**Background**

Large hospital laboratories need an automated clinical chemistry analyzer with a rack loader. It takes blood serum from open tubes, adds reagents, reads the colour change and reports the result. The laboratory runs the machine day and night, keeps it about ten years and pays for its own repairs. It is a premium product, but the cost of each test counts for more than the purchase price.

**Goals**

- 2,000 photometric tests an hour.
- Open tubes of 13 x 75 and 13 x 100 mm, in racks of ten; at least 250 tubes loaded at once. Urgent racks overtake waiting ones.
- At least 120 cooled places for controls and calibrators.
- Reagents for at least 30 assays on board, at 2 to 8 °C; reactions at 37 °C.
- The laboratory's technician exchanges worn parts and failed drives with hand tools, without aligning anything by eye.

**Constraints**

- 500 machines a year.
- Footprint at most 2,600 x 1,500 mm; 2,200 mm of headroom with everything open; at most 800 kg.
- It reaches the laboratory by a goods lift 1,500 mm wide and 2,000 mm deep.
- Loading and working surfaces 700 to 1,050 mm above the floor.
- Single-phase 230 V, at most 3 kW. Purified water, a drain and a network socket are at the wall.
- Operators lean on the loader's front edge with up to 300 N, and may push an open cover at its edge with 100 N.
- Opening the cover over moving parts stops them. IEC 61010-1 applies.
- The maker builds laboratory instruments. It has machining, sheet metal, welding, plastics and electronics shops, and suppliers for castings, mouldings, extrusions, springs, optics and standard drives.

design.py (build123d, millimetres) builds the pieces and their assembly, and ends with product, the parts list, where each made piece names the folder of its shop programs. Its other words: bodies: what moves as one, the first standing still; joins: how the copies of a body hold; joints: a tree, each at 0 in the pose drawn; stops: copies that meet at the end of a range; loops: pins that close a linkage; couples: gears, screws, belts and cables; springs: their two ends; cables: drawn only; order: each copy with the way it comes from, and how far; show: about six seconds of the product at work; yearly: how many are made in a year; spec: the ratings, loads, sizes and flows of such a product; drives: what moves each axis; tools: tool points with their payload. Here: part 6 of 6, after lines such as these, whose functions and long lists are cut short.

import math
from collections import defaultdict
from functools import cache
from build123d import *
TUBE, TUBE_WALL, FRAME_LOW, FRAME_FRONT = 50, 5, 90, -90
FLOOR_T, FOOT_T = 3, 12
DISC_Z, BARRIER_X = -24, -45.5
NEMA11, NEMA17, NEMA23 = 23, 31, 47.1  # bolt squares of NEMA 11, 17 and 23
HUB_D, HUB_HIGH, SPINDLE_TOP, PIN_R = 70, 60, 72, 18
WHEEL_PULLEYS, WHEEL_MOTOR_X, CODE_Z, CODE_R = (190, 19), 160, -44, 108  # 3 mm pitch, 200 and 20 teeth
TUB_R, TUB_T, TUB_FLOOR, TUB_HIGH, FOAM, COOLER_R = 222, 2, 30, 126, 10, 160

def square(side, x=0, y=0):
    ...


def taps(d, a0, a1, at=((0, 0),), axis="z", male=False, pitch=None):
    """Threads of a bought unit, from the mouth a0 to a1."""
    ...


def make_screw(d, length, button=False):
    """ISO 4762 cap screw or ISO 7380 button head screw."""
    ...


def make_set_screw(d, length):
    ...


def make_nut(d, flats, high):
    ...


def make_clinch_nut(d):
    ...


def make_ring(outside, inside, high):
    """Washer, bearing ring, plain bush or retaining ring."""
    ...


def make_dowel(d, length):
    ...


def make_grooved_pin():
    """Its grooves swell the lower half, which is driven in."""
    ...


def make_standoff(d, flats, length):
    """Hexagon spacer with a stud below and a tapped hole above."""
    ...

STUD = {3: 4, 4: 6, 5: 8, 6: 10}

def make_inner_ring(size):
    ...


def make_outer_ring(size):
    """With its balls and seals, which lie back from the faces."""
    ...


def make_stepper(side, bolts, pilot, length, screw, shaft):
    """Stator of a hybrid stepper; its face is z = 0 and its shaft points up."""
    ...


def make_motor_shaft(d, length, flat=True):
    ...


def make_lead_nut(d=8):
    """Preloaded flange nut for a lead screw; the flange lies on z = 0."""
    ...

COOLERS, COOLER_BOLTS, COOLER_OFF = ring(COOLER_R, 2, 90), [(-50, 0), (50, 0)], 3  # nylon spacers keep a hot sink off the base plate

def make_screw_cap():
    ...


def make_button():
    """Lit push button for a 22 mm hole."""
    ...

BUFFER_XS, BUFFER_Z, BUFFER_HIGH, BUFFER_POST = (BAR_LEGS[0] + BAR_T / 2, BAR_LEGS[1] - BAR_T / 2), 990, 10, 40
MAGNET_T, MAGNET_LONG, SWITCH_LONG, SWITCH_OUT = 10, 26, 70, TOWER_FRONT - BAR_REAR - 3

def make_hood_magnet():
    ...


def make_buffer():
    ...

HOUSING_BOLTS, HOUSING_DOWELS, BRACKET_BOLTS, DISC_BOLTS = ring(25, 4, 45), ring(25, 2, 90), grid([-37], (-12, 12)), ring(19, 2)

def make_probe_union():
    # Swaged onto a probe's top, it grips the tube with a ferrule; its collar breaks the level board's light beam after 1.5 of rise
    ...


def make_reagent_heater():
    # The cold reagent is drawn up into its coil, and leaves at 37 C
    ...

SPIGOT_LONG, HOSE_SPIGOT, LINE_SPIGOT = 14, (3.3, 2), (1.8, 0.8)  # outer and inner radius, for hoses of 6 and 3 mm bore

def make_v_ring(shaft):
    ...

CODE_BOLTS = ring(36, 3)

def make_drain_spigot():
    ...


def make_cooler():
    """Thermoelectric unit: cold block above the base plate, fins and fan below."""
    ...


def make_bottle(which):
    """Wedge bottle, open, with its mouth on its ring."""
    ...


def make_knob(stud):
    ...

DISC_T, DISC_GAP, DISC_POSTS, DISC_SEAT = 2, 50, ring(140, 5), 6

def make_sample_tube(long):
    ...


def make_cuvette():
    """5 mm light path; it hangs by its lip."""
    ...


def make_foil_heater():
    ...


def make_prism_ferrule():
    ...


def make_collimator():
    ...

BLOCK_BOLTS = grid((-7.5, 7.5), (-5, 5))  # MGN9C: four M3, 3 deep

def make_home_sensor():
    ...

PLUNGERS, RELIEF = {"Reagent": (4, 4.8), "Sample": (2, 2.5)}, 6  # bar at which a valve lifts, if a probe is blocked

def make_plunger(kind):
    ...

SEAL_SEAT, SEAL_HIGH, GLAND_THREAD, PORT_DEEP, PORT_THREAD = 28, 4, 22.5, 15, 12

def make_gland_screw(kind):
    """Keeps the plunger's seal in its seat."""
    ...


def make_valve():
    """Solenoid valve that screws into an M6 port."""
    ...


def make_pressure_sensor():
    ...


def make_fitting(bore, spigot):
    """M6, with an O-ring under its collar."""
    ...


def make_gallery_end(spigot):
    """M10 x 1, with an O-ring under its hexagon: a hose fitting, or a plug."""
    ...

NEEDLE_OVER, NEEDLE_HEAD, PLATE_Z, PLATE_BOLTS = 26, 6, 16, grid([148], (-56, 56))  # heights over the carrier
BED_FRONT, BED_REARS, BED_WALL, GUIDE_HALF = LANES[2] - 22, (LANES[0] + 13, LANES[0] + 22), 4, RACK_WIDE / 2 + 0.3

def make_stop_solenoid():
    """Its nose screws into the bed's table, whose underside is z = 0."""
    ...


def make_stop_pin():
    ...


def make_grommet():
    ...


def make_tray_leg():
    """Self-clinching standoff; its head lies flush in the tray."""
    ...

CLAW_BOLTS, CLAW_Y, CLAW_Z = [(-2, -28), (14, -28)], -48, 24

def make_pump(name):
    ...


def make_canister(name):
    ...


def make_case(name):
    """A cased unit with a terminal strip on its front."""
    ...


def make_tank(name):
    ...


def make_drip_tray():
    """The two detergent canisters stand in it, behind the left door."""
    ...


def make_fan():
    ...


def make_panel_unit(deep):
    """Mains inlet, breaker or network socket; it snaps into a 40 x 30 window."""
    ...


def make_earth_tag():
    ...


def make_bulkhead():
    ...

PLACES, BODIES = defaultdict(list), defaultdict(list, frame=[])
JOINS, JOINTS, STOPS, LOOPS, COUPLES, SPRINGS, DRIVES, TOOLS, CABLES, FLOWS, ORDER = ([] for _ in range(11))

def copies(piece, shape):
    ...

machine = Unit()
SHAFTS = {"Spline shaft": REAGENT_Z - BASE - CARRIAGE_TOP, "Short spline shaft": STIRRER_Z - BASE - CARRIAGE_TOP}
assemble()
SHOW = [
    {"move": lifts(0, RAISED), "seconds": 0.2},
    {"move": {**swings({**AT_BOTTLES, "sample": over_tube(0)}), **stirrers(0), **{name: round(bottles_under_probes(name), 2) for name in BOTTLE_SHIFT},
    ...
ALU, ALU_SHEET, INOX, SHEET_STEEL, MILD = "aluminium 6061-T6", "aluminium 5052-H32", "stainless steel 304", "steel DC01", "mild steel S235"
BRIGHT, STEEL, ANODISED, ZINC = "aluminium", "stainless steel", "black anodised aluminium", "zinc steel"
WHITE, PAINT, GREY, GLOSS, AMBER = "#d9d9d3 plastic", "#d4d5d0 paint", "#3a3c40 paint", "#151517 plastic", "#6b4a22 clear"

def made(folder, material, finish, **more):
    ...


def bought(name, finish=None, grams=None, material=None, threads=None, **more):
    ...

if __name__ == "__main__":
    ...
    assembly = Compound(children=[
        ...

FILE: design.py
        *copies("Stop solenoid", make_stop_solenoid()),  # Stop solenoid
        *copies("Stop pin", make_stop_pin()),  # Stop pin
        *copies("Tray leg", make_tray_leg()),  # Tray leg
        *copies("End washer", make_ring(32, 8.4, 3)),  # End washer
        *copies("Hub seal", make_v_ring(32)),  # Hub seal
        *copies("Cooler", make_cooler()),  # Cooler
        *copies("Cooler spacer", make_ring(12, 5.3, COOLER_OFF)),  # Cooler spacer
        *copies("Foil heater", make_foil_heater()),  # Foil heater
        *copies("Reagent heater", make_reagent_heater()),  # Reagent heater
        *copies("Tray knob", make_knob(14)),  # Tray knob
        *copies("Carousel knob", make_knob(35)),  # Carousel knob
        *copies("Cuvette", make_cuvette()),  # Cuvette
        *copies("Inner bottle", make_bottle(0)),  # Inner bottle
        *copies("Outer bottle", make_bottle(1)),  # Outer bottle
        *copies("Sample tube", make_sample_tube(75)),  # Sample tube
        *copies("Long sample tube", make_sample_tube(100)),  # Long sample tube
        *copies("Home sensor", make_home_sensor()),  # Home sensor
        *copies("Reagent plunger", make_plunger("Reagent")),  # Reagent plunger
        *copies("Sample plunger", make_plunger("Sample")),  # Sample plunger
        *copies("Reagent plunger seal", make_ring(9.4, PLUNGERS["Reagent"][0] - 0.3, SEAL_HIGH)),  # Reagent plunger seal
        *copies("Sample plunger seal", make_ring(9.4, PLUNGERS["Sample"][0] - 0.3, SEAL_HIGH)),  # Sample plunger seal
        *copies("Reagent gland screw", make_gland_screw("Reagent")),  # Reagent gland screw
        *copies("Sample gland screw", make_gland_screw("Sample")),  # Sample gland screw
        *copies("Button nut", make_nut(22, 27, 5)),  # Button nut
        *copies("Bulkhead nut", make_nut(16, 22, 5)),  # Bulkhead nut
        *copies("Weld nut M6", make_nut(6, 10, 5)),  # Weld nut M6
        *copies("Toothed washer", make_ring(10, 5.3, 0.6)),  # Toothed washer
        *copies("Tie sleeve", make_ring(13, 8.4, 2 * TUBE)),  # Tie sleeve
        *copies("Valve", make_valve()),  # Valve
        *copies("Pressure sensor", make_pressure_sensor()),  # Pressure sensor
        *copies("Tube fitting", make_fitting(1, 5)),  # Tube fitting
        *copies("Probe union", make_probe_union()),  # Probe union
        *copies("Water pump", make_pump("Water pump")),  # Water pump
        *copies("Waste pump", make_pump("Waste pump")),  # Waste pump
        *copies("Vacuum pump", make_pump("Vacuum pump")),  # Vacuum pump
        *copies("Degasser", make_canister("Degasser")),  # Degasser
        *copies("Preheater", make_canister("Preheater")),  # Preheater
        *copies("Vacuum vessel", make_canister("Vacuum vessel")),  # Vacuum vessel
        *copies("Inlet valve", make_canister("Inlet valve")),  # Inlet valve
        *copies("Water tank", make_tank("Water tank")),  # Water tank
        *copies("Detergent tank", make_tank("Detergent tank")),  # Detergent tank
        *copies("Supply 24 V", make_case("Supply 24 V")),  # Supply 24 V
        *copies("Supply 12 V", make_case("Supply 12 V")),  # Supply 12 V
        *copies("Contactor", make_case("Contactor")),  # Contactor
        *copies("Line filter", make_case("Line filter")),  # Line filter
        *copies("Transformer", make_case("Transformer")),  # Transformer
        *copies("Spectrograph", make_case("Spectrograph")),  # Spectrograph
        *copies("Lamp house", make_case("Lamp house")),  # Lamp house
        *copies("Barcode reader", make_case("Barcode reader")),  # Barcode reader
        *copies("Fan", make_fan()),  # Fan
        *copies("Mains inlet", make_panel_unit(24)),  # Mains inlet
        *copies("Breaker", make_panel_unit(40)),  # Breaker
        *copies("Bulkhead", make_bulkhead()),  # Bulkhead
        *copies("Network socket", make_panel_unit(30)),  # Network socket
        *copies("Fuse block", make_case("Fuse block")),  # Fuse block
        *copies("Door washer", make_ring(12, 6.2, 1.6)),  # Door washer
        *copies("Earth tag", make_earth_tag()),  # Earth tag
        *copies("Nut M5", make_nut(5, 8, 4.7)),  # Nut M5
        *copies("Strut spacer", make_ring(14, 8.1, 4.3)),  # Strut spacer
        *copies("Thin nut M4", make_nut(4, 7, 2)),  # Thin nut M4
        *copies("Thin nut M5", make_nut(5, 8, 2.5)),  # Thin nut M5
        *copies("Thin nut M8", make_nut(8, 13, 4)),  # Thin nut M8
        *copies("Thin nut M12", make_nut(12, 18, 6)),  # Thin nut M12
        *copies("Nut M3", make_nut(3, 5.5, 2.4)),  # Nut M3
        *copies("Nut M4", make_nut(4, 7, 3.2)),  # Nut M4
        *copies("Clinch nut M3", make_clinch_nut(3)),  # Clinch nut M3
        *copies("Clinch nut M5", make_clinch_nut(5)),  # Clinch nut M5
        *copies("Grooved pin", make_grooved_pin()),  # Grooved pin
        *copies("Rack sensor", make_home_sensor()),  # Rack sensor
        *copies("Notch sensor", make_home_sensor()),  # Notch sensor
        *copies("Gate stepper", make_stepper(28, NEMA11, 22, 32, 2.5, 5)),  # Gate stepper
        *copies("Gate screw", make_motor_shaft(5, 122, False)),  # Gate screw
        *copies("Gate nut", make_lead_nut(5)),  # Gate nut
        *copies("Portal spacer", make_ring(10, 4.3, BED_REARS[1] - BED_REARS[0])),  # Portal spacer
        *copies("Plate spacer", make_ring(6, 3.2, PLATE_Z)),  # Plate spacer
        *copies("Grommet", make_grommet()),  # Grommet
        *copies("Screw cap", make_screw_cap()),  # Screw cap
        *copies("Buffer", make_buffer()),  # Buffer
        *copies("Tub seal", make_v_ring(HUB_D)),  # Tub seal
        *copies("Drain spigot", make_drain_spigot()),  # Drain spigot
        *copies("Prism ferrule", make_prism_ferrule()),  # Prism ferrule
        *copies("Collimator", make_collimator()),  # Collimator
        *copies("Hose fitting", make_fitting(3.6, 2 * HOSE_SPIGOT[0])),  # Hose fitting
        *copies("Gallery fitting", make_gallery_end(True)),  # Gallery fitting
        *copies("Gallery plug", make_gallery_end(False)),  # Gallery plug
        *copies("Detergent pump", make_pump("Detergent pump")),  # Detergent pump
        *copies("Waste tank", make_tank("Waste tank")),  # Waste tank
        *copies("Drip tray", make_drip_tray()),  # Drip tray
        *copies("Stop button", make_button()),  # Stop button
        *copies("Hood switch", make_dowel(8, SWITCH_LONG)),  # Hood switch
        *copies("Hood magnet", make_hood_magnet()),  # Hood magnet
        *copies("Stay eye", make_earth_tag()),  # Stay eye
        *copies("Flag screw M3x6", make_screw(3, 6, True)),  # Flag screw M3x6
        *copies("Button screw M3x4", make_screw(3, 4, True)),  # Button screw M3x4
        *copies("Button screw M3x6", make_screw(3, 6, True)),  # Button screw M3x6
        *copies("Button screw M3x8", make_screw(3, 8, True)),  # Button screw M3x8
        *copies("Button screw M4x10", make_screw(4, 10, True)),  # Button screw M4x10
        *copies("Button screw M4x16", make_screw(4, 16, True)),  # Button screw M4x16
        *copies("Button screw M4x40", make_screw(4, 40, True)),  # Button screw M4x40
        *copies("Button screw M4x6", make_screw(4, 6, True)),  # Button screw M4x6
        *copies("Button screw M4x8", make_screw(4, 8, True)),  # Button screw M4x8
        *copies("Button screw M5x10", make_screw(5, 10, True)),  # Button screw M5x10
        *copies("Button screw M5x12", make_screw(5, 12, True)),  # Button screw M5x12
        *copies("Button screw M5x16", make_screw(5, 16, True)),  # Button screw M5x16
        *copies("Button screw M5x8", make_screw(5, 8, True)),  # Button screw M5x8
        *copies("Dowel 3x10", make_dowel(3, 10)),  # Dowel 3x10
        *copies("Dowel 4x12", make_dowel(4, 12)),  # Dowel 4x12
        *copies("Dowel 5x10", make_dowel(5, 10)),  # Dowel 5x10
        *copies("Dowel 6x16", make_dowel(6, 16)),  # Dowel 6x16
        *copies("Dowel 6x24", make_dowel(6, 24)),  # Dowel 6x24
        *copies("Inner ring 6005", make_inner_ring("6005")),  # Inner ring 6005
        *copies("Inner ring 6802", make_inner_ring("6802")),  # Inner ring 6802
        *copies("Inner ring 6806", make_inner_ring("6806")),  # Inner ring 6806
        *copies("Outer ring 6005", make_outer_ring("6005")),  # Outer ring 6005
        *copies("Outer ring 6802", make_outer_ring("6802")),  # Outer ring 6802
        *copies("Outer ring 6806", make_outer_ring("6806")),  # Outer ring 6806
        *copies("Screw M2.5x6", make_screw(2.5, 6)),  # Screw M2.5x6
        *copies("Screw M3x10", make_screw(3, 10)),  # Screw M3x10
        *copies("Screw M3x12", make_screw(3, 12)),  # Screw M3x12
        *copies("Screw M3x20", make_screw(3, 20)),  # Screw M3x20
        *copies("Screw M3x25", make_screw(3, 25)),  # Screw M3x25
        *copies("Screw M3x30", make_screw(3, 30)),  # Screw M3x30
        *copies("Screw M3x35", make_screw(3, 35)),  # Screw M3x35
        *copies("Screw M3x5", make_screw(3, 5)),  # Screw M3x5
        *copies("Screw M3x6", make_screw(3, 6)),  # Screw M3x6
        *copies("Screw M3x8", make_screw(3, 8)),  # Screw M3x8
        *copies("Screw M4x10", make_screw(4, 10)),  # Screw M4x10
        *copies("Screw M4x12", make_screw(4, 12)),  # Screw M4x12
        *copies("Screw M4x14", make_screw(4, 14)),  # Screw M4x14
        *copies("Screw M4x25", make_screw(4, 25)),  # Screw M4x25
        *copies("Screw M4x30", make_screw(4, 30)),  # Screw M4x30
        *copies("Screw M4x35", make_screw(4, 35)),  # Screw M4x35
        *copies("Screw M4x8", make_screw(4, 8)),  # Screw M4x8
        *copies("Screw M5x10", make_screw(5, 10)),  # Screw M5x10
        *copies("Screw M5x12", make_screw(5, 12)),  # Screw M5x12
        *copies("Screw M5x16", make_screw(5, 16)),  # Screw M5x16
        *copies("Screw M5x20", make_screw(5, 20)),  # Screw M5x20
        *copies("Screw M5x25", make_screw(5, 25)),  # Screw M5x25
        *copies("Screw M5x30", make_screw(5, 30)),  # Screw M5x30
        *copies("Screw M5x40", make_screw(5, 40)),  # Screw M5x40
        *copies("Screw M5x8", make_screw(5, 8)),  # Screw M5x8
        *copies("Screw M6x30", make_screw(6, 30)),  # Screw M6x30
        *copies("Screw M8x120", make_screw(8, 120)),  # Screw M8x120
        *copies("Screw M8x20", make_screw(8, 20)),  # Screw M8x20
        *copies("Screw M8x90", make_screw(8, 90)),  # Screw M8x90
        *copies("Set screw M2x2", make_set_screw(2, 2)),  # Set screw M2x2
        *copies("Set screw M3x6", make_set_screw(3, 6)),  # Set screw M3x6
        *copies("Set screw M3x8", make_set_screw(3, 8)),  # Set screw M3x8
        *copies("Set screw M4x5", make_set_screw(4, 5)),  # Set screw M4x5
        *copies("Set screw M4x8", make_set_screw(4, 8)),  # Set screw M4x8
        *copies("Set screw M5x12", make_set_screw(5, 12)),  # Set screw M5x12
        *copies("Standoff M3x10", make_standoff(3, 5.5, 10)),  # Standoff M3x10
        *copies("Standoff M3x12", make_standoff(3, 5.5, 12)),  # Standoff M3x12
        *copies("Standoff M3x25", make_standoff(3, 5.5, 25)),  # Standoff M3x25
        *copies("Standoff M3x35", make_standoff(3, 5.5, 35)),  # Standoff M3x35
        *copies("Standoff M3x48", make_standoff(3, 5.5, 48)),  # Standoff M3x48
        *copies("Standoff M4x50", make_standoff(4, 7, DISC_GAP)),  # Standoff M4x50
        *copies("Standoff M4x116", make_standoff(4, 7, 116)),  # Standoff M4x116
        *copies("Standoff M5x40", make_standoff(5, 10, BUFFER_POST)),  # Standoff M5x40
        *copies("Standoff M5x158", make_standoff(5, 10, 158)),  # Standoff M5x158
        *copies("Standoff M5x166", make_standoff(5, 10, 166)),  # Standoff M5x166
        *copies("Standoff M5x240", make_standoff(5, 10, 240)),  # Standoff M5x240
    ])

product = {
    "name": "Clinical chemistry analyzer with rack loader",
    "yearly": 500,
    "pieces": {
        "Head plate": made("head_plate", ALU, ANODISED),
        "Spline housing": made("spline_housing", ALU, ANODISED),
        "Bearing spacer": made("bearing_spacer", ALU, BRIGHT),
        "Swing disc": made("swing_disc", INOX, STEEL),
        "Barrier bracket": made("barrier_bracket", INOX, STEEL),
        "Carriage": made("carriage", ALU, BRIGHT),
        "Long arm beam": made("long_arm_beam", ALU, BRIGHT),
        "Arm balance spring": made("arm_balance_spring", "spring steel", "blackened steel"),
        "Stirrer balance spring": made("stirrer_balance_spring", "spring steel", "blackened steel"),
        "Stop sleeve 100": made("stop_sleeve_100", ALU, BRIGHT),
        "Stop sleeve 110": made("stop_sleeve_110", ALU, BRIGHT),
        "Spring seat": made("spring_seat", ALU, BRIGHT),
        "Leg": made("leg", MILD, GREY),
        "Long frame rail": made("long_frame_rail", MILD, GREY),
        "Short frame rail": made("short_frame_rail", MILD, GREY),
        "Cross rail": made("cross_rail", MILD, GREY),
        "Loader cross rail": made("loader_cross_rail", MILD, GREY),
        "Foot plate": made("foot_plate", MILD, GREY),
        "Wet floor": made("wet_floor", SHEET_STEEL, ZINC),
        "Dry floor": made("dry_floor", SHEET_STEEL, ZINC),
        "Loader floor": made("loader_floor", SHEET_STEEL, ZINC),
        "Drip roof": made("drip_roof", ALU_SHEET, BRIGHT),
        "Fluid panel": made("fluid_panel", SHEET_STEEL, ZINC),
        "Board panel": made("board_panel", SHEET_STEEL, ZINC),
        "Motor saddle": made("motor_saddle", SHEET_STEEL, ZINC),
        "Portal": made("portal", SHEET_STEEL, ZINC),
        "Motor angle": made("motor_angle", SHEET_STEEL, ZINC),
        "Idler angle": made("idler_angle", SHEET_STEEL, ZINC),
        "Loader wall": made("loader_wall", SHEET_STEEL, ZINC),
        "Pusher channel": made("pusher_channel", SHEET_STEEL, ZINC),
        "Gate stand": made("gate_stand", SHEET_STEEL, ZINC),
        "Button stand": made("button_stand", SHEET_STEEL, ZINC),
        "Lower door pivot": made("lower_door_pivot", "structural steel S355", ZINC),
        "Upper door pivot": made("upper_door_pivot", "structural steel S355", ZINC),
        "Short hanger": made("short_hanger", "structural steel S355", ZINC),
        "Long hanger": made("long_hanger", "structural steel S355", ZINC),
        "Fascia knee": made("fascia_knee", "structural steel S355", ZINC),
        "Left panel": made("left_panel", SHEET_STEEL, PAINT),
        "Right panel": made("right_panel", SHEET_STEEL, PAINT),
        "Wet rear panel": made("wet_rear_panel", SHEET_STEEL, PAINT),
        "Dry rear panel": made("dry_rear_panel", SHEET_STEEL, PAINT),
        "Loader rear panel": made("loader_rear_panel", SHEET_STEEL, PAINT),
        "Loader low panel": made("loader_low_panel", SHEET_STEEL, PAINT),
        "Loader side": made("loader_side", SHEET_STEEL, PAINT),
        "Analyzer door": made("analyzer_door", SHEET_STEEL, PAINT),
        "Loader door": made("loader_door", SHEET_STEEL, PAINT),
        "Tower roof": made("tower_roof", SHEET_STEEL, PAINT),
        "Left cheek": made("left_cheek", SHEET_STEEL, PAINT),
        "Right cheek": made("right_cheek", SHEET_STEEL, PAINT),
        "Hood bar": made("hood_bar", SHEET_STEEL, PAINT),
        "Tower post": made("tower_post", MILD, PAINT),
        "Tower foot": made("tower_foot", MILD, PAINT),
        "Tower beam": made("tower_beam", MILD, PAINT),
        "Hood beam": made("hood_beam", MILD, PAINT),
        "Hinge arm": made("hinge_arm", MILD, PAINT),
        "Hinge bracket": made("hinge_bracket", MILD, PAINT),
        "Slide bracket": made("slide_bracket", SHEET_STEEL, GREY),
        "Wash stand": made("wash_stand", SHEET_STEEL, GREY),
        "Base plate": made("base_plate", ALU, BRIGHT),
        "Loader plate": made("loader_plate", ALU, BRIGHT),
        "Short arm beam": made("short_arm_beam", ALU, BRIGHT),
        "Sample arm beam": made("sample_arm_beam", ALU, BRIGHT),
        "Slide carriage": made("slide_carriage", ALU, BRIGHT),
        "Pusher carriage": made("pusher_carriage", MILD, ZINC),
        "Drive roller": made("drive_roller", ALU, BRIGHT),
        "Wheel spacer": made("wheel_spacer", ALU, BRIGHT),
        "Carousel spacer": made("carousel_spacer", ALU, BRIGHT),
        "Hub spacer": made("hub_spacer", ALU, BRIGHT),
        "Gate skirt": made("gate_skirt", SHEET_STEEL, ZINC),
        "Lower sample disc": made("lower_sample_disc", ALU, BRIGHT),
        "Upper sample disc": made("upper_sample_disc", ALU, BRIGHT),
        "Hub housing": made("hub_housing", ALU, ANODISED),
        "Reaction wheel": made("reaction_wheel", ALU, ANODISED),
        "Photometer fork": made("photometer_fork", ALU, ANODISED),
        "Ring spacer": made("ring_spacer", ALU, ANODISED),
        "Stirrer plate": made("stirrer_plate", ALU, "#4d5158 paint"),
        "Heated channel": made("heated_channel", "aluminium 6063-T6", BRIGHT),
        "End bed": made("end_bed", "aluminium 6063-T6", BRIGHT),
        "Track bed": made("track_bed", "aluminium 6063-T6", BRIGHT),
        "Loader bed": made("loader_bed", "aluminium 6063-T6", BRIGHT),
        "Cold tub": made("cold_tub", ALU_SHEET, BRIGHT),
        "Foam floor": made("foam_floor", "foam", "black foam"),
        "Foam jacket": made("foam_jacket", "foam", "black foam"),
        "Lid foam 1": made("lid_foam_1", "foam", "black foam"),
        "Lid foam 2": made("lid_foam_2", "foam", "black foam"),
        "Hatch foam": made("hatch_foam", "foam", "black foam"),
        "Reaction code disc": made("reaction_code_disc", INOX, STEEL),
        "Reagent code disc": made("reagent_code_disc", INOX, STEEL),
        "Sample code disc": made("sample_code_disc", INOX, STEEL),
        "Cuvette ring": made("cuvette_ring", INOX, STEEL),
        "Cuvette retainer": made("cuvette_retainer", INOX, STEEL),
        "Rack tray": made("rack_tray", INOX, STEEL),
        "Claw": made("claw", INOX, STEEL),
        "Reagent probe": made("reagent_probe", INOX, STEEL),
        "Sample probe": made("sample_probe", INOX, STEEL),
        "Suction needle": made("suction_needle", INOX, STEEL),
        "Fill needle": made("fill_needle", INOX, STEEL),
        "Needle plate": made("needle_plate", INOX, STEEL),
        "Stirring rod": made("stirring_rod", INOX, STEEL),
        "Spindle": made("spindle", "stainless steel 303", STEEL),
        "Probe hub": made("probe_hub", "stainless steel 303", STEEL),
        "Rod chuck": made("rod_chuck", "stainless steel 303", STEEL),
        "Needle head": made("needle_head", "stainless steel 303", STEEL),
        "Drier head": made("drier_head", INOX, STEEL),
        "Probe spring": made("probe_spring", INOX, STEEL),
        "Left deck": made("left_deck", "ABS", WHITE),
        "Front deck": made("front_deck", "ABS", WHITE),
        "Carousel deck": made("carousel_deck", "ABS", WHITE),
        "Rear deck": made("rear_deck", "ABS", WHITE),
        "Deck pad": made("deck_pad", "ABS", WHITE),
        "Long seam strip": made("long_seam_strip", "ABS", WHITE),
        "Short seam strip": made("short_seam_strip", "ABS", WHITE),
        "Reagent lid 1": made("reagent_lid_1", "ABS", WHITE),
        "Reagent lid 2": made("reagent_lid_2", "ABS", WHITE),
        "Reagent hatch": made("reagent_hatch", "ABS", WHITE),
        "Reaction lid": made("reaction_lid", "ABS", WHITE),
        "Sample lid": made("sample_lid", "ABS", WHITE),
        "Inner sample lid": made("inner_sample_lid", "ABS", WHITE),
        "Analyzer fascia": made("analyzer_fascia", "ABS", WHITE),
        "Loader fascia": made("loader_fascia", "ABS", WHITE),
        "Long arm cover": made("long_arm_cover", "ABS", WHITE),
        "Short arm cover": made("short_arm_cover", "ABS", WHITE),
        "Sample arm cover": made("sample_arm_cover", "ABS", WHITE),
        "Stirrer cover": made("stirrer_cover", "ABS", WHITE),
        "Button plate": made("button_plate", "ABS", WHITE),
        "Loader ledge": made("loader_ledge", "ABS", WHITE),
        "Ledge cleat": made("ledge_cleat", "ABS", WHITE),
        "Lid key": made("lid_key", "ABS", WHITE),
        "Hood packer": made("hood_packer", "ABS", WHITE),
        "Reagent tray": made("reagent_tray", "ABS", WHITE),
        "Hood band": made("hood_band", "ABS", "#c4c4bf plastic"),
        "Band liner": made("band_liner", "ABS", "#c4c4bf plastic"),
        "Hood pane": made("hood_pane", "acrylic", AMBER),
        "Track cover 1": made("track_cover_1", "acrylic", GLOSS),
        "Track cover 2": made("track_cover_2", "acrylic", GLOSS),
        "Track cover 3": made("track_cover_3", "acrylic", GLOSS),
        "Track cover 4": made("track_cover_4", "acrylic", GLOSS),
        "Unload cover": made("unload_cover", "acrylic", GLOSS),
        "Middle cover": made("middle_cover", "acrylic", GLOSS),
        "Feed cover": made("feed_cover", "acrylic", GLOSS),
        "Deck collar": made("deck_collar", "ABS", "black plastic"),
        "Probe bush": made("probe_bush", "acetal (POM)", "white plastic"),
        "Drying needle": made("drying_needle", INOX, STEEL, threads=taps(2, 0, 8, male=True)),
        "Wash carrier": made("wash_carrier", "acetal (POM)", "black plastic"),
        "Wiper": made("wiper", "PP", "white plastic", threads=taps(2, 8, 0)),
        "Probe well": made("probe_well", "PP", "white plastic"),
        "Stirrer well": made("stirrer_well", "PP", "white plastic"),
        "Stirrer pan": made("stirrer_pan", "PP", "#b4b8b8 plastic"),
        "Reagent syringe body": made("reagent_syringe_body", "acrylic", "clear"),
        "Sample syringe body": made("sample_syringe_body", "acrylic", "clear"),
        "Manifold": made("manifold", "acrylic", "clear"),
        "Valve manifold": made("valve_manifold", "acrylic", "clear"),
        "Grey rack": made("rack", "ABS", "#9aa3a0 plastic"),
        "Orange rack": made("rack", "ABS", "#e8955a plastic"),
        "Blue rack": made("rack", "ABS", "#5f7ba0 plastic"),
        "Red rack": made("rack", "ABS", "#a51820 plastic"),
        "Violet rack": made("rack", "ABS", "#3b2a4d plastic"),
        "Rack spring": made("rack_spring", "stainless spring steel 301", STEEL, flexible=True),
        "Level board": made("level_board", "FR4", "green plastic"),
        "Stepper board": made("stepper_board", "FR4", "green plastic"),
        "Main board": made("main_board", "FR4", "green plastic"),
        "Load board": made("load_board", "FR4", "green plastic"),
        "Valve board": made("valve_board", "FR4", "green plastic"),
        "Wash guard": made("wash_guard", "acrylic", "#1c1c1e clear"),
        "Spline nut": bought("hollow ball spline 18 with nut, black chromed", STEEL, 150, "bearing steel 100Cr6"),
        "Spline shaft": bought("hollow ball spline 18 with nut, black chromed", "blackened steel", 560, "hardened shaft steel", taps(14, SHAFTS["Spline shaft"] + 13, SHAFTS["Spline shaft"], male=True, pitch=1)),
        "Short spline shaft": bought("hollow ball spline 18 with nut, black chromed", "blackened steel", 500, "hardened shaft steel", taps(14, SHAFTS["Short spline shaft"] + 13, SHAFTS["Short spline shaft"], male=True, pitch=1)),
        "Arm guide post": bought("ground shaft 10 h6 x 320, end tapped M5", STEEL, 195, "hardened shaft steel", taps(5, 0, -14)),
        "Stirrer guide post": bought("ground shaft 10 h6 x 230, end tapped M5", STEEL, 140, "hardened shaft steel", taps(5, 0, -14)),
        "Wide washer": bought("washer ISO 7093 3.2 x 9", STEEL, 0.3, INOX),
        "Guide bush": bought("polymer plain bush 10 x 12 x 16", "#d8c890 plastic", 1, "acetal (POM)"),
        "Stop collar": bought("shaft collar DIN 705 10", ZINC, 14, MILD, taps(4, 10, 5, [(0, 4)], "y")),
        "Retaining ring 15": bought("retaining ring DIN 471 15", "blackened steel", 1, "spring steel"),
        "Stepper 42": bought("stepper motor NEMA 17, 24 V 1.5 A 0.45 N m", "black paint", 350, None, taps(3, 0, -8, square(NEMA17))),
        "Stepper 42 shaft": bought("stepper motor NEMA 17, 24 V 1.5 A 0.45 N m", STEEL, 7),
        "Lift stepper": bought("stepper motor NEMA 17 with lead screw 8 x 25 and nut, 24 V 1.5 A", "black paint", 310, None, taps(3, 0, -8, square(NEMA17))),
        "Lift screw": bought("stepper motor NEMA 17 with lead screw 8 x 25 and nut, 24 V 1.5 A", STEEL, 90),
        "Lift nut": bought("stepper motor NEMA 17 with lead screw 8 x 25 and nut, 24 V 1.5 A", "black plastic", 4, "acetal (POM)"),
        "Pinion 20": bought("timing pulley 2GT 20 teeth, bore 5", BRIGHT, 6, ALU, taps(3, 8.3, 2.5, [(0, -3.5)], "y")),
        "Swing pulley": bought("timing pulley 2GT 100 teeth, bore 30", BRIGHT, 100, ALU, taps(4, 23, 15, [(0, -19.5)], "y") + taps(3, DISC_Z, DISC_Z + 8, DISC_BOLTS)),
        "Swing belt": bought("timing belt 2GT 366 x 6", "black rubber", 4, "rubber CR"),
        "Light barrier": bought("slot light barrier 5 V", "black plastic", 2, "PC", taps(3, 0, 5.5)),
        "Arm nut": bought("ISO4035 M14x1"),
        "Foot": bought("levelling foot M12", ZINC, 220, MILD, taps(12, FRAME_LOW + 15, 26, male=True)),
        "Caster": bought("swivel caster 60, stem M12", GREY, 450, None, taps(12, FRAME_LOW, FRAME_LOW - FOOT_T, male=True)),
        "Nut M8": bought("ISO4032 M8"),
        "Door catch": bought("magnetic door catch", "white plastic", 12),
        "Door bush": bought("nylon spacer 6 x 12 x 5", "white plastic", 0.5, "PA6"),
        "Hinge bush": bought("flanged polymer plain bush 8 x 10 x 13", "#d8c890 plastic", 0.6, "acetal (POM)"),
        "Hinge pin": bought("shoulder screw 8 x 13, M6", STEEL, 8, INOX, taps(6, 0, -8, male=True)),
        "Gas spring": bought("gas spring 14/6, stroke 100, 250 N, damped both ways", "black paint", 90),
        "Gas spring rod": bought("gas spring 14/6, stroke 100, 250 N, damped both ways", "blackened steel", 38),
        "Strut stud": bought("shoulder screw 8 x 13, M6", STEEL, 8, INOX, taps(6, 0, -8, male=True)),
        "Button": bought("lit push button 22, 24 V", "#d8d4b0 plastic", 18, None, taps(22, 0, -20, male=True, pitch=1.5)),
        "Stepper 56": bought("stepper motor NEMA 23, 24 V 2 A 1.2 N m", "black paint", 720, None, taps(4, 0, -8, square(NEMA23))),
        "Stepper 56 shaft": bought("stepper motor NEMA 23, 24 V 2 A 1.2 N m", STEEL, 10),
        "Slide stepper": bought("stepper motor NEMA 17 with lead screw 8 x 4 and nut, 24 V 1.5 A", "black paint", 350, None, taps(3, 0, -8, square(NEMA17))),
        "Slide screw": bought("stepper motor NEMA 17 with lead screw 8 x 4 and nut, 24 V 1.5 A", STEEL, 46),
        "Slide nut": bought("stepper motor NEMA 17 with lead screw 8 x 4 and nut, 24 V 1.5 A", "black plastic", 3, "acetal (POM)"),
        "Rod motor": bought("DC motor 16, 24 V 1 W, threaded nose", STEEL, 20, None, taps(8, -6, 0, male=True, pitch=0.75)),
        "Rod motor shaft": bought("DC motor 16, 24 V 1 W, threaded nose", STEEL, 0.4),
        "Short rail": bought("linear guide MGN9C, rail 100", STEEL, 37),
        "Short rail block": bought("linear guide MGN9C, rail 100", STEEL, 18, None, taps(3, 10, 7, BLOCK_BOLTS)),
        "Long rail": bought("linear guide MGN9C, rail 710", STEEL, 270),
        "Long rail block": bought("linear guide MGN9C, rail 710", STEEL, 18, None, taps(3, 10, 7, BLOCK_BOLTS)),
        "Gate rail": bought("linear guide MGN9C, rail 110", STEEL, 41),
        "Gate rail block": bought("linear guide MGN9C, rail 110", STEEL, 18, None, taps(3, 10, 7, BLOCK_BOLTS)),
        "Wheel pulley": bought("timing pulley 3M 200 teeth, bore 25", BRIGHT, 620, ALU, taps(5, 25, 12.5, [(0, CODE_Z - 7)], "y") + taps(3, CODE_Z, CODE_Z + 6, CODE_BOLTS)),
        "Wheel pinion": bought("timing pulley 3M 20 teeth, bore 6.35", BRIGHT, 13, ALU, taps(3, 11.5, 3.2, [(0, -2)], "y")),
        "Wheel belt": bought("timing belt 3M 696 x 9", "black rubber", 11, "rubber CR"),
        "Pusher belt": bought("timing belt 2GT 1524 x 6", "black rubber", 14, "rubber CR"),
        "Lane belt 1": bought("weldable polyurethane belt 15 x 1 x 4485, fitted 2 % stretched", "#2f6b4f rubber", 80, "TPU"),
        "Lane belt 2": bought("weldable polyurethane belt 15 x 1 x 4365, fitted 2 % stretched", "#2f6b4f rubber", 80, "TPU"),
        "Lane belt 3": bought("weldable polyurethane belt 15 x 1 x 4250, fitted 2 % stretched", "#2f6b4f rubber", 80, "TPU"),
        "Lane idler stud": bought("idler roller 24 x 16 with bearings, stud M5", STEEL, 7, None, taps(5, 0, -6.5, male=True)),
        "Lane idler": bought("idler roller 24 x 16 with bearings, stud M5", BRIGHT, 22),
        "Pusher idler stud": bought("idler 2GT 20 teeth with bearings, stud M5", STEEL, 7, None, taps(5, 0, -6.5, male=True)),
        "Pusher idler": bought("idler 2GT 20 teeth with bearings, stud M5", BRIGHT, 3),
        "Belt clamp": bought("belt clamp 2GT 6", BRIGHT, 6, ALU),
        "Lifter": bought("guided lifting solenoid, stroke 8, 24 V 6 W", ZINC, 55),
        "Lifter table": bought("guided lifting solenoid, stroke 8, 24 V 6 W", STEEL, 20, None, taps(3, 6, 2, CLAW_BOLTS)),
        "Stop solenoid": bought("push solenoid 16 x 18 with return spring, stroke 4, 24 V 3 W, nose M4", ZINC, 20, None, taps(4, 0, 3, male=True)),
        "Stop pin": bought("push solenoid 16 x 18 with return spring, stroke 4, 24 V 3 W, nose M4", STEEL, 2),
        "Tray leg": bought("self-clinching standoff M4 x 41, blind", STEEL, 11, INOX, taps(4, 0, 14)),
        "End washer": bought("washer 8.4 x 32 x 3", STEEL, 18, INOX),
        "Hub seal": bought("V-ring seal 32", "black rubber", 3, "rubber NBR"),
        "Cooler": bought("thermoelectric cooler 24 V 70 W with heat sink, fan and thermistor", BRIGHT, 950, None, taps(4, TUB_FLOOR, TUB_FLOOR - 10, [(-18, 0), (18, 0)])),
        "Cooler spacer": bought("nylon spacer 5 x 12 x 3", "white plastic", 0.3, "PA6"),
        "Foil heater": bought("silicone foil heater 24 V 120 W with thermistor, thermostat and thermal fuse", "#b5502a rubber", 70, "silicone"),
        "Reagent heater": bought("tube heater 24 V 15 W, 0.4 ml, insulated, with thermostat 37 C and thermal fuse", "black plastic", 24),
        "Tray knob": bought("clamping knob M8 x 14", "grey plastic", 60, None, taps(8, 0, -14, male=True)),
        "Carousel knob": bought("clamping knob M8 x 35", "grey plastic", 68, None, taps(8, 0, -35, male=True)),
        "Cuvette": bought("glass cuvette, 5 mm light path", "clear", 1.3, "glass"),
        "Inner bottle": bought("reagent bottle 60 ml", "white plastic", 12, "HDPE", prop=True),
        "Outer bottle": bought("reagent bottle 100 ml", "white plastic", 16, "HDPE", prop=True),
        "Sample tube": bought("sample tube 13 x 75", "clear", 3, "PS", prop=True),
        "Long sample tube": bought("sample tube 13 x 100", "clear", 4, "PS", prop=True),
        "Home sensor": bought("inductive sensor M4, 5 V, range 1 on steel", STEEL, 1, None, taps(4, -3, 8, male=True)),
        "Reagent plunger": bought("ceramic plunger 4 x 104, stud M3", "white plastic", 8, None, taps(3, 0, -6, male=True)),
        "Sample plunger": bought("ceramic plunger 2 x 104, stud M3", "white plastic", 4, None, taps(3, 0, -6, male=True)),
        "Reagent plunger seal": bought("plunger seal 4 x 9 x 4", "black rubber", 0.4, "rubber FKM"),
        "Sample plunger seal": bought("plunger seal 2 x 9 x 4", "black rubber", 0.4, "rubber FKM"),
        "Reagent gland screw": bought("hollow screw M10 x 1, bore 4.3", "#c8b58a plastic", 2, None, taps(10, 0, GLAND_THREAD - 2, male=True, pitch=1)),
        "Sample gland screw": bought("hollow screw M10 x 1, bore 2.3", "#c8b58a plastic", 2, None, taps(10, 0, GLAND_THREAD - 2, male=True, pitch=1)),
        "Button nut": bought("lock nut M22 x 1.5", "black plastic", 2, "PA6", taps(22, 0, 5, pitch=1.5)),
        "Bulkhead nut": bought("lock nut M16 x 1.5", "white plastic", 1, "PP", taps(16, 0, 5, pitch=1.5)),
        "Weld nut M6": bought("weld nut DIN 929 M6", PAINT, 2, MILD, taps(6, 0, 5)),
        "Toothed washer": bought("toothed lock washer DIN 6797 5.3", ZINC, 0.2, "spring steel"),
        "Tie sleeve": bought("spacer sleeve 8.4 x 13 x 100", ZINC, 60, MILD),
        "Valve": bought("solenoid valve 2/2, 24 V 3 W, M6 with O-ring, relieves backward at 6 bar", "black plastic", 60, None, taps(6, 0, -PORT_THREAD, male=True)),
        "Pressure sensor": bought("pressure sensor -1 to 10 bar, 5 V, switching output, M6 with O-ring", STEEL, 14, None, taps(6, 0, -PORT_THREAD, male=True)),
        "Tube fitting": bought("tube fitting M6 for tube 2, with O-ring", "#c8b58a plastic", 1, None, taps(6, 0, -PORT_THREAD, male=True)),
        "Probe union": bought("swaged union for needle 1.6 and tube 2, 40 bar", STEEL, 0.5, INOX),
        "Water pump": bought("gear pump 24 V 40 W with bypass, 3 bar", GREY, 1500),
        "Waste pump": bought("diaphragm pump 24 V 20 W", GREY, 900),
        "Vacuum pump": bought("vacuum pump 230 V 120 W with thermal cut-out", GREY, 5200),
        "Degasser": bought("membrane degasser", "white plastic", 900),
        "Preheater": bought("water preheater 24 V 150 W with thermostat and thermal fuse", STEEL, 1400),
        "Vacuum vessel": bought("vacuum vessel 2 l with float switch", "white plastic", 1300),
        "Inlet valve": bought("water inlet solenoid valve 2/2, 24 V 6 W, 10 bar", "black plastic", 180),
        "Water tank": bought("water tank 20 l with float switch", "white plastic", 1900, "HDPE"),
        "Detergent tank": bought("canister 5 l with float switch", "white plastic", 900, "HDPE"),
        "Supply 24 V": bought("power supply 230 V to 24 V 1000 W, fused, with terminal cover", BRIGHT, 2100),
        "Supply 12 V": bought("power supply 230 V to 12 V 150 W, fused, with terminal cover", BRIGHT, 700),
        "Contactor": bought("contactor 230 V 25 A, coil 12 V, with auxiliary contact, finger-safe", "grey plastic", 300),
        "Line filter": bought("line filter 230 V 20 A, finger-safe", STEEL, 450),
        "Transformer": bought("isolating transformer 230 V 3 kVA with thermal fuse and terminal cover", GREY, 26000),
        "Spectrograph": bought("grating spectrograph with diode array, 340 to 850 nm", ANODISED, 650),
        "Lamp house": bought("closed halogen lamp house 12 V 20 W with two fibre outputs", ANODISED, 450),
        "Barcode reader": bought("barcode scanner 5 V 0.3 A on its stand", "black plastic", 180),
        "Fan": bought("fan 120 x 25, 24 V 6 W, 180 m3/h", "black plastic", 160, None, taps(4, 0, 12, square(105))),
        "Mains inlet": bought("mains inlet IEC C20 230 V 16 A with earth", "black plastic", 30),
        "Breaker": bought("two-pole breaker switch 230 V 16 A", "black plastic", 70),
        "Bulkhead": bought("bulkhead hose coupling 10", "white plastic", 6, "PP", taps(16, 0, -10, male=True, pitch=1.5)),
        "Network socket": bought("panel socket RJ45", "black plastic", 25),
        "Fuse block": bought("fuse block 32 V 60 A, eight ways with blade fuses, return bar and cover", "black plastic", 260),
        "Door washer": bought("nylon washer 6 x 12 x 1.6", "white plastic", 0.2, "PA6"),
        "Earth tag": bought("ring terminal M5 for the earth wire", "tinned copper", 2, "copper"),
        "Nut M5": bought("ISO4032 M5"),
        "Strut spacer": bought("nylon spacer 8 x 14 x 4.3", "black plastic", 0.5, "PA6"),
        "Thin nut M4": bought("ISO4035 M4"),
        "Thin nut M5": bought("ISO4035 M5"),
        "Thin nut M8": bought("ISO4035 M8"),
        "Thin nut M12": bought("ISO4035 M12"),
        "Nut M3": bought("ISO4032 M3"),
        "Nut M4": bought("ISO4032 M4"),
        "Clinch nut M3": bought("CLINCH M3"),
        "Clinch nut M5": bought("CLINCH M5"),
        "Grooved pin": bought("grooved pin ISO 8745 6 x 16", STEEL, 3.5, INOX),
        "Rack sensor": bought("reflex light sensor M4, 5 V, range 100", STEEL, 1, None, taps(4, -3, 8, male=True)),
        "Notch sensor": bought("reflex light sensor M4, 5 V, range 3", STEEL, 1, None, taps(4, -3, 8, male=True)),
        "Gate stepper": bought("stepper motor NEMA 11 with lead screw 5 x 10 and nut, 24 V 0.7 A", "black paint", 110, None, taps(2.5, 0, -8, square(NEMA11))),
        "Gate screw": bought("stepper motor NEMA 11 with lead screw 5 x 10 and nut, 24 V 0.7 A", STEEL, 21),
        "Gate nut": bought("stepper motor NEMA 11 with lead screw 5 x 10 and nut, 24 V 0.7 A", "black plastic", 2, "acetal (POM)"),
        "Portal spacer": bought("spacer 4.3 x 10 x 9", BRIGHT, 1.5, ALU),
        "Plate spacer": bought("spacer 3.2 x 6 x 16", STEEL, 2.5, INOX),
        "Grommet": bought("grommet 14 for a hole of 20 in 2 mm sheet", "black rubber", 2, "rubber CR"),
        "Screw cap": bought("push-in cover cap for a hole of 11", WHITE, 0.2, "PP"),
        "Buffer": bought("rubber buffer 16 x 10, 70 Shore A, stud M5", "black rubber", 5, None, taps(5, 0, -8, male=True)),
        "Tub seal": bought("V-ring seal 70", "black rubber", 6, "rubber NBR"),
        "Drain spigot": bought("flanged hose spigot 6", "grey plastic", 1, "PVC"),
        "Prism ferrule": bought("fibre ferrule 5.4 with lens and prism", STEEL, 6, INOX),
        "Collimator": bought("fibre collimator M4", STEEL, 3, INOX, taps(4, 0, -6, male=True)),
        "Hose fitting": bought("hose fitting M6 for hose 6, with O-ring", STEEL, 6, INOX, taps(6, 0, -PORT_THREAD, male=True)),
        "Gallery fitting": bought("hose fitting M10 x 1 for hose 6, with O-ring", "white plastic", 2, "PP", taps(10, 0, -10, male=True, pitch=1)),
        "Gallery plug": bought("screw plug M10 x 1 with O-ring", "white plastic", 2, "PP", taps(10, 0, -10, male=True, pitch=1)),
        "Detergent pump": bought("metering pump 24 V 6 W", GREY, 260),
        "Waste tank": bought("waste tank 20 l with float switch", "white plastic", 1900, "HDPE"),
        "Drip tray": bought("drip tray 150 x 456 x 50", "grey plastic", 330, "PP"),
        "Stop button": bought("latching push button 22 with two break contacts, 24 V", "#d8d4b0 plastic", 18, None, taps(22, 0, -20, male=True, pitch=1.5)),
        "Hood switch": bought("magnetic safety switch M8, two make contacts 24 V 1 A", STEEL, 9, None, taps(8, 1, SWITCH_LONG - 1, male=True)),
        "Hood magnet": bought("coded magnet for a safety switch", "red plastic", 8),
        "Stay eye": bought("swaged eye M5 for 2 mm wire rope", STEEL, 2, INOX),
        "Flag screw M3x6": bought("ISO7380 M3x6", ZINC),
        "Button screw M3x4": bought("ISO7380 M3x4", STEEL),
        "Button screw M3x6": bought("ISO7380 M3x6", STEEL),
        "Button screw M3x8": bought("ISO7380 M3x8", STEEL),
        "Button screw M4x10": bought("ISO7380 M4x10", STEEL),
        "Button screw M4x16": bought("ISO7380 M4x16", STEEL),
        "Button screw M4x40": bought("ISO7380 M4x40", STEEL),
        "Button screw M4x6": bought("ISO7380 M4x6", STEEL),
        "Button screw M4x8": bought("ISO7380 M4x8", STEEL),
        "Button screw M5x10": bought("ISO7380 M5x10", STEEL),
        "Button screw M5x12": bought("ISO7380 M5x12", STEEL),
        "Button screw M5x16": bought("ISO7380 M5x16", STEEL),
        "Button screw M5x8": bought("ISO7380 M5x8", STEEL),
        "Dowel 3x10": bought("ISO2338 3x10"),
        "Dowel 4x12": bought("ISO2338 4x12"),
        "Dowel 5x10": bought("ISO2338 5x10"),
        "Dowel 6x16": bought("ISO2338 6x16"),
        "Dowel 6x24": bought("hardened dowel pin ISO 8734 6 x 24", STEEL, 5, "bearing steel 100Cr6"),
        "Inner ring 6005": bought("BEARING 6005"),
        "Inner ring 6802": bought("BEARING 6802"),
        "Inner ring 6806": bought("ball bearing 6806-2RS", BRIGHT, 9, "bearing steel 100Cr6"),
        "Outer ring 6005": bought("BEARING 6005"),
        "Outer ring 6802": bought("BEARING 6802"),
        "Outer ring 6806": bought("ball bearing 6806-2RS", BRIGHT, 15, "bearing steel 100Cr6"),
        "Screw M2.5x6": bought("ISO4762 M2.5x6", STEEL),
        "Screw M3x10": bought("ISO4762 M3x10", STEEL),

        "Screw M3x12": bought("ISO4762 M3x12", STEEL),
        "Screw M3x20": bought("ISO4762 M3x20", STEEL),
        "Screw M3x25": bought("ISO4762 M3x25", STEEL),
        "Screw M3x30": bought("ISO4762 M3x30", STEEL),
        "Screw M3x35": bought("ISO4762 M3x35", STEEL),
        "Screw M3x5": bought("ISO4762 M3x5", STEEL),
        "Screw M3x6": bought("ISO4762 M3x6", STEEL),
        "Screw M3x8": bought("ISO4762 M3x8", STEEL),
        "Screw M4x10": bought("ISO4762 M4x10", STEEL),
        "Screw M4x12": bought("ISO4762 M4x12", STEEL),
        "Screw M4x14": bought("ISO4762 M4x14", STEEL),
        "Screw M4x25": bought("ISO4762 M4x25", STEEL),
        "Screw M4x30": bought("ISO4762 M4x30", STEEL),
        "Screw M4x35": bought("ISO4762 M4x35", STEEL),
        "Screw M4x8": bought("ISO4762 M4x8", STEEL),
        "Screw M5x10": bought("ISO4762 M5x10", STEEL),
        "Screw M5x12": bought("ISO4762 M5x12", STEEL),
        "Screw M5x16": bought("ISO4762 M5x16", STEEL),
        "Screw M5x20": bought("ISO4762 M5x20", STEEL),
        "Screw M5x25": bought("ISO4762 M5x25", STEEL),
        "Screw M5x30": bought("ISO4762 M5x30", STEEL),
        "Screw M5x40": bought("ISO4762 M5x40", STEEL),
        "Screw M5x8": bought("ISO4762 M5x8", STEEL),
        "Screw M6x30": bought("ISO4762 M6x30", STEEL),
        "Screw M8x120": bought("ISO4762 M8x120", STEEL),
        "Screw M8x20": bought("ISO4762 M8x20", STEEL),
        "Screw M8x90": bought("ISO4762 M8x90", STEEL),
        "Set screw M2x2": bought("ISO4026 M2x2"),
        "Set screw M3x6": bought("ISO4026 M3x6"),
        "Set screw M3x8": bought("ISO4026 M3x8"),
        "Set screw M4x5": bought("ISO4026 M4x5"),
        "Set screw M4x8": bought("ISO4026 M4x8"),
        "Set screw M5x12": bought("ISO4026 M5x12"),
        "Standoff M3x10": bought("hexagon spacer M3 x 10, male and female", BRIGHT, 1, "aluminium 6061-T6", taps(3, 0, -STUD[3], male=True) + taps(3, 10, 2.5)),
        "Standoff M3x12": bought("hexagon spacer M3 x 12, male and female", BRIGHT, 1, "aluminium 6061-T6", taps(3, 0, -STUD[3], male=True) + taps(3, 12, 4.5)),
        "Standoff M3x25": bought("hexagon spacer M3 x 25, male and female", BRIGHT, 2, "aluminium 6061-T6", taps(3, 0, -STUD[3], male=True) + taps(3, 25, 17.5)),
        "Standoff M3x35": bought("hexagon spacer M3 x 35, male and female", BRIGHT, 2, "aluminium 6061-T6", taps(3, 0, -STUD[3], male=True) + taps(3, 35, 27.5)),
        "Standoff M3x48": bought("hexagon spacer M3 x 48, male and female", BRIGHT, 3, "aluminium 6061-T6", taps(3, 0, -STUD[3], male=True) + taps(3, 48, 40.5)),
        "Standoff M4x50": bought("hexagon spacer M4 x 50, male and female", BRIGHT, 6, "aluminium 6061-T6", taps(4, 0, -STUD[4], male=True) + taps(4, 50, 40)),
        "Standoff M4x116": bought("hexagon spacer M4 x 116, male and female", BRIGHT, 13, "aluminium 6061-T6", taps(4, 0, -STUD[4], male=True) + taps(4, 116, 106)),
        "Standoff M5x40": bought("hexagon spacer M5 x 40, male and female", BRIGHT, 9, "aluminium 6061-T6", taps(5, 0, -STUD[5], male=True) + taps(5, 40, 27.5)),
        "Standoff M5x158": bought("hexagon spacer M5 x 158, male and female", BRIGHT, 37, "aluminium 6061-T6", taps(5, 0, -STUD[5], male=True) + taps(5, 158, 145.5)),
        "Standoff M5x166": bought("hexagon spacer M5 x 166, male and female", BRIGHT, 39, "aluminium 6061-T6", taps(5, 0, -STUD[5], male=True) + taps(5, 166, 153.5)),
        "Standoff M5x240": bought("hexagon spacer M5 x 240, male and female", BRIGHT, 56, "aluminium 6061-T6", taps(5, 0, -STUD[5], male=True) + taps(5, 240, 227.5)),
    },
    "bodies": dict(BODIES),
    # Screws on what turns or shakes, and the casters' stems, are set with thread locker, which is no piece
    "joins": JOINS,
    "joints": JOINTS,
    "stops": STOPS,
    "loops": LOOPS,
    "couples": COUPLES,
    "springs": SPRINGS,
    "drives": DRIVES,
    "tools": TOOLS,
    # Mains 230 V 16 A: inlet, breaker, line filter, transformer; the earth wire has its own stud in the dry floor, and wet floor, base plate (with the drip roof),
    #   both rear panels, both side panels and the analyzer's doors each have a wire of their own. The loader has 24 V only.
    # 24 V 40 A, always on, by 10 mm2 cores to the first fuse block: main board (0.5 A), valve board (3 A) and three load boards, each behind 15 A; 37 A at warm-up.
    #   The load boards switch six coolers (3 A each), foil heater (5 A), preheater (6 A), five pumps (4 A), five fans (1.3 A) and the inlet valve, and read the thermistors and the two waste floats.
    #   The valve board switches the 24 valves of the manifolds, 0.13 A each.
    # 24 V 40 A, behind the contactor, by 10 mm2 cores to the second fuse block: eight stepper boards, each behind 7.5 A.
    # 12 V 12 A, fused: lamp (1.7 A) and contactor coil (0.3 A). The coil's circuit runs from the supply through the latching stop button and the hood switch to the contactor and back,
    #   so either cuts all drives and the vacuum pump; the lifts then hang on their springs. 5 V is made on each board, for its sensors and the barcode reader.
    # Each of the 32 steppers (0.7 to 2 A) has a channel on a stepper board: a driver of 2 A, a socket with two inputs and a 1 A output.
    #   Its trimmer is set before the motor is plugged in: 1 V (0.7 A) for the gates' NEMA 11, 2.1 V (1.5 A) for a NEMA 17, 2.5 V (1.8 A) for the wheels' NEMA 23.
    #   Inputs: its light barrier, home sensor or rack sensor; and an arm's level signal (lift) and crash signal (swing), a sample syringe's pressure sensor or a lane's notch sensor.
    #   Outputs: a syringe's valve, a claw's solenoid, a rack stop (lanes), an arm's reagent heater (swing) or a stirrer's six rod motors (lift).
    # The main board leads the other twelve by CAN, and has a named socket for each float, spectrograph and loader button, and for barcode reader, network, an electrolyte unit (an option, not fitted),
    #   the hood switch's second contact and the contactor's auxiliary contact.
    # The bus runs from the main board through the stepper and load boards to the valve board, with 120 ohms at each end. Boards of one kind are numbered along it, from 0, on their address switches.
    # Hoses, tubes, light guides and the doors' stay ropes carry no current, and stand among the cables
    "cables": CABLES,
    "order": ORDER,
    "show": SHOW,
    # The mass is an estimate: 550 kg for the analyzer and 150 kg for the loader.
    "spec": {"grams": 700000, "volts": 230, "watts": 3000, "hot": {"Foil heater-1": 45, "Preheater-1": 40}, "flows": FLOWS},
}
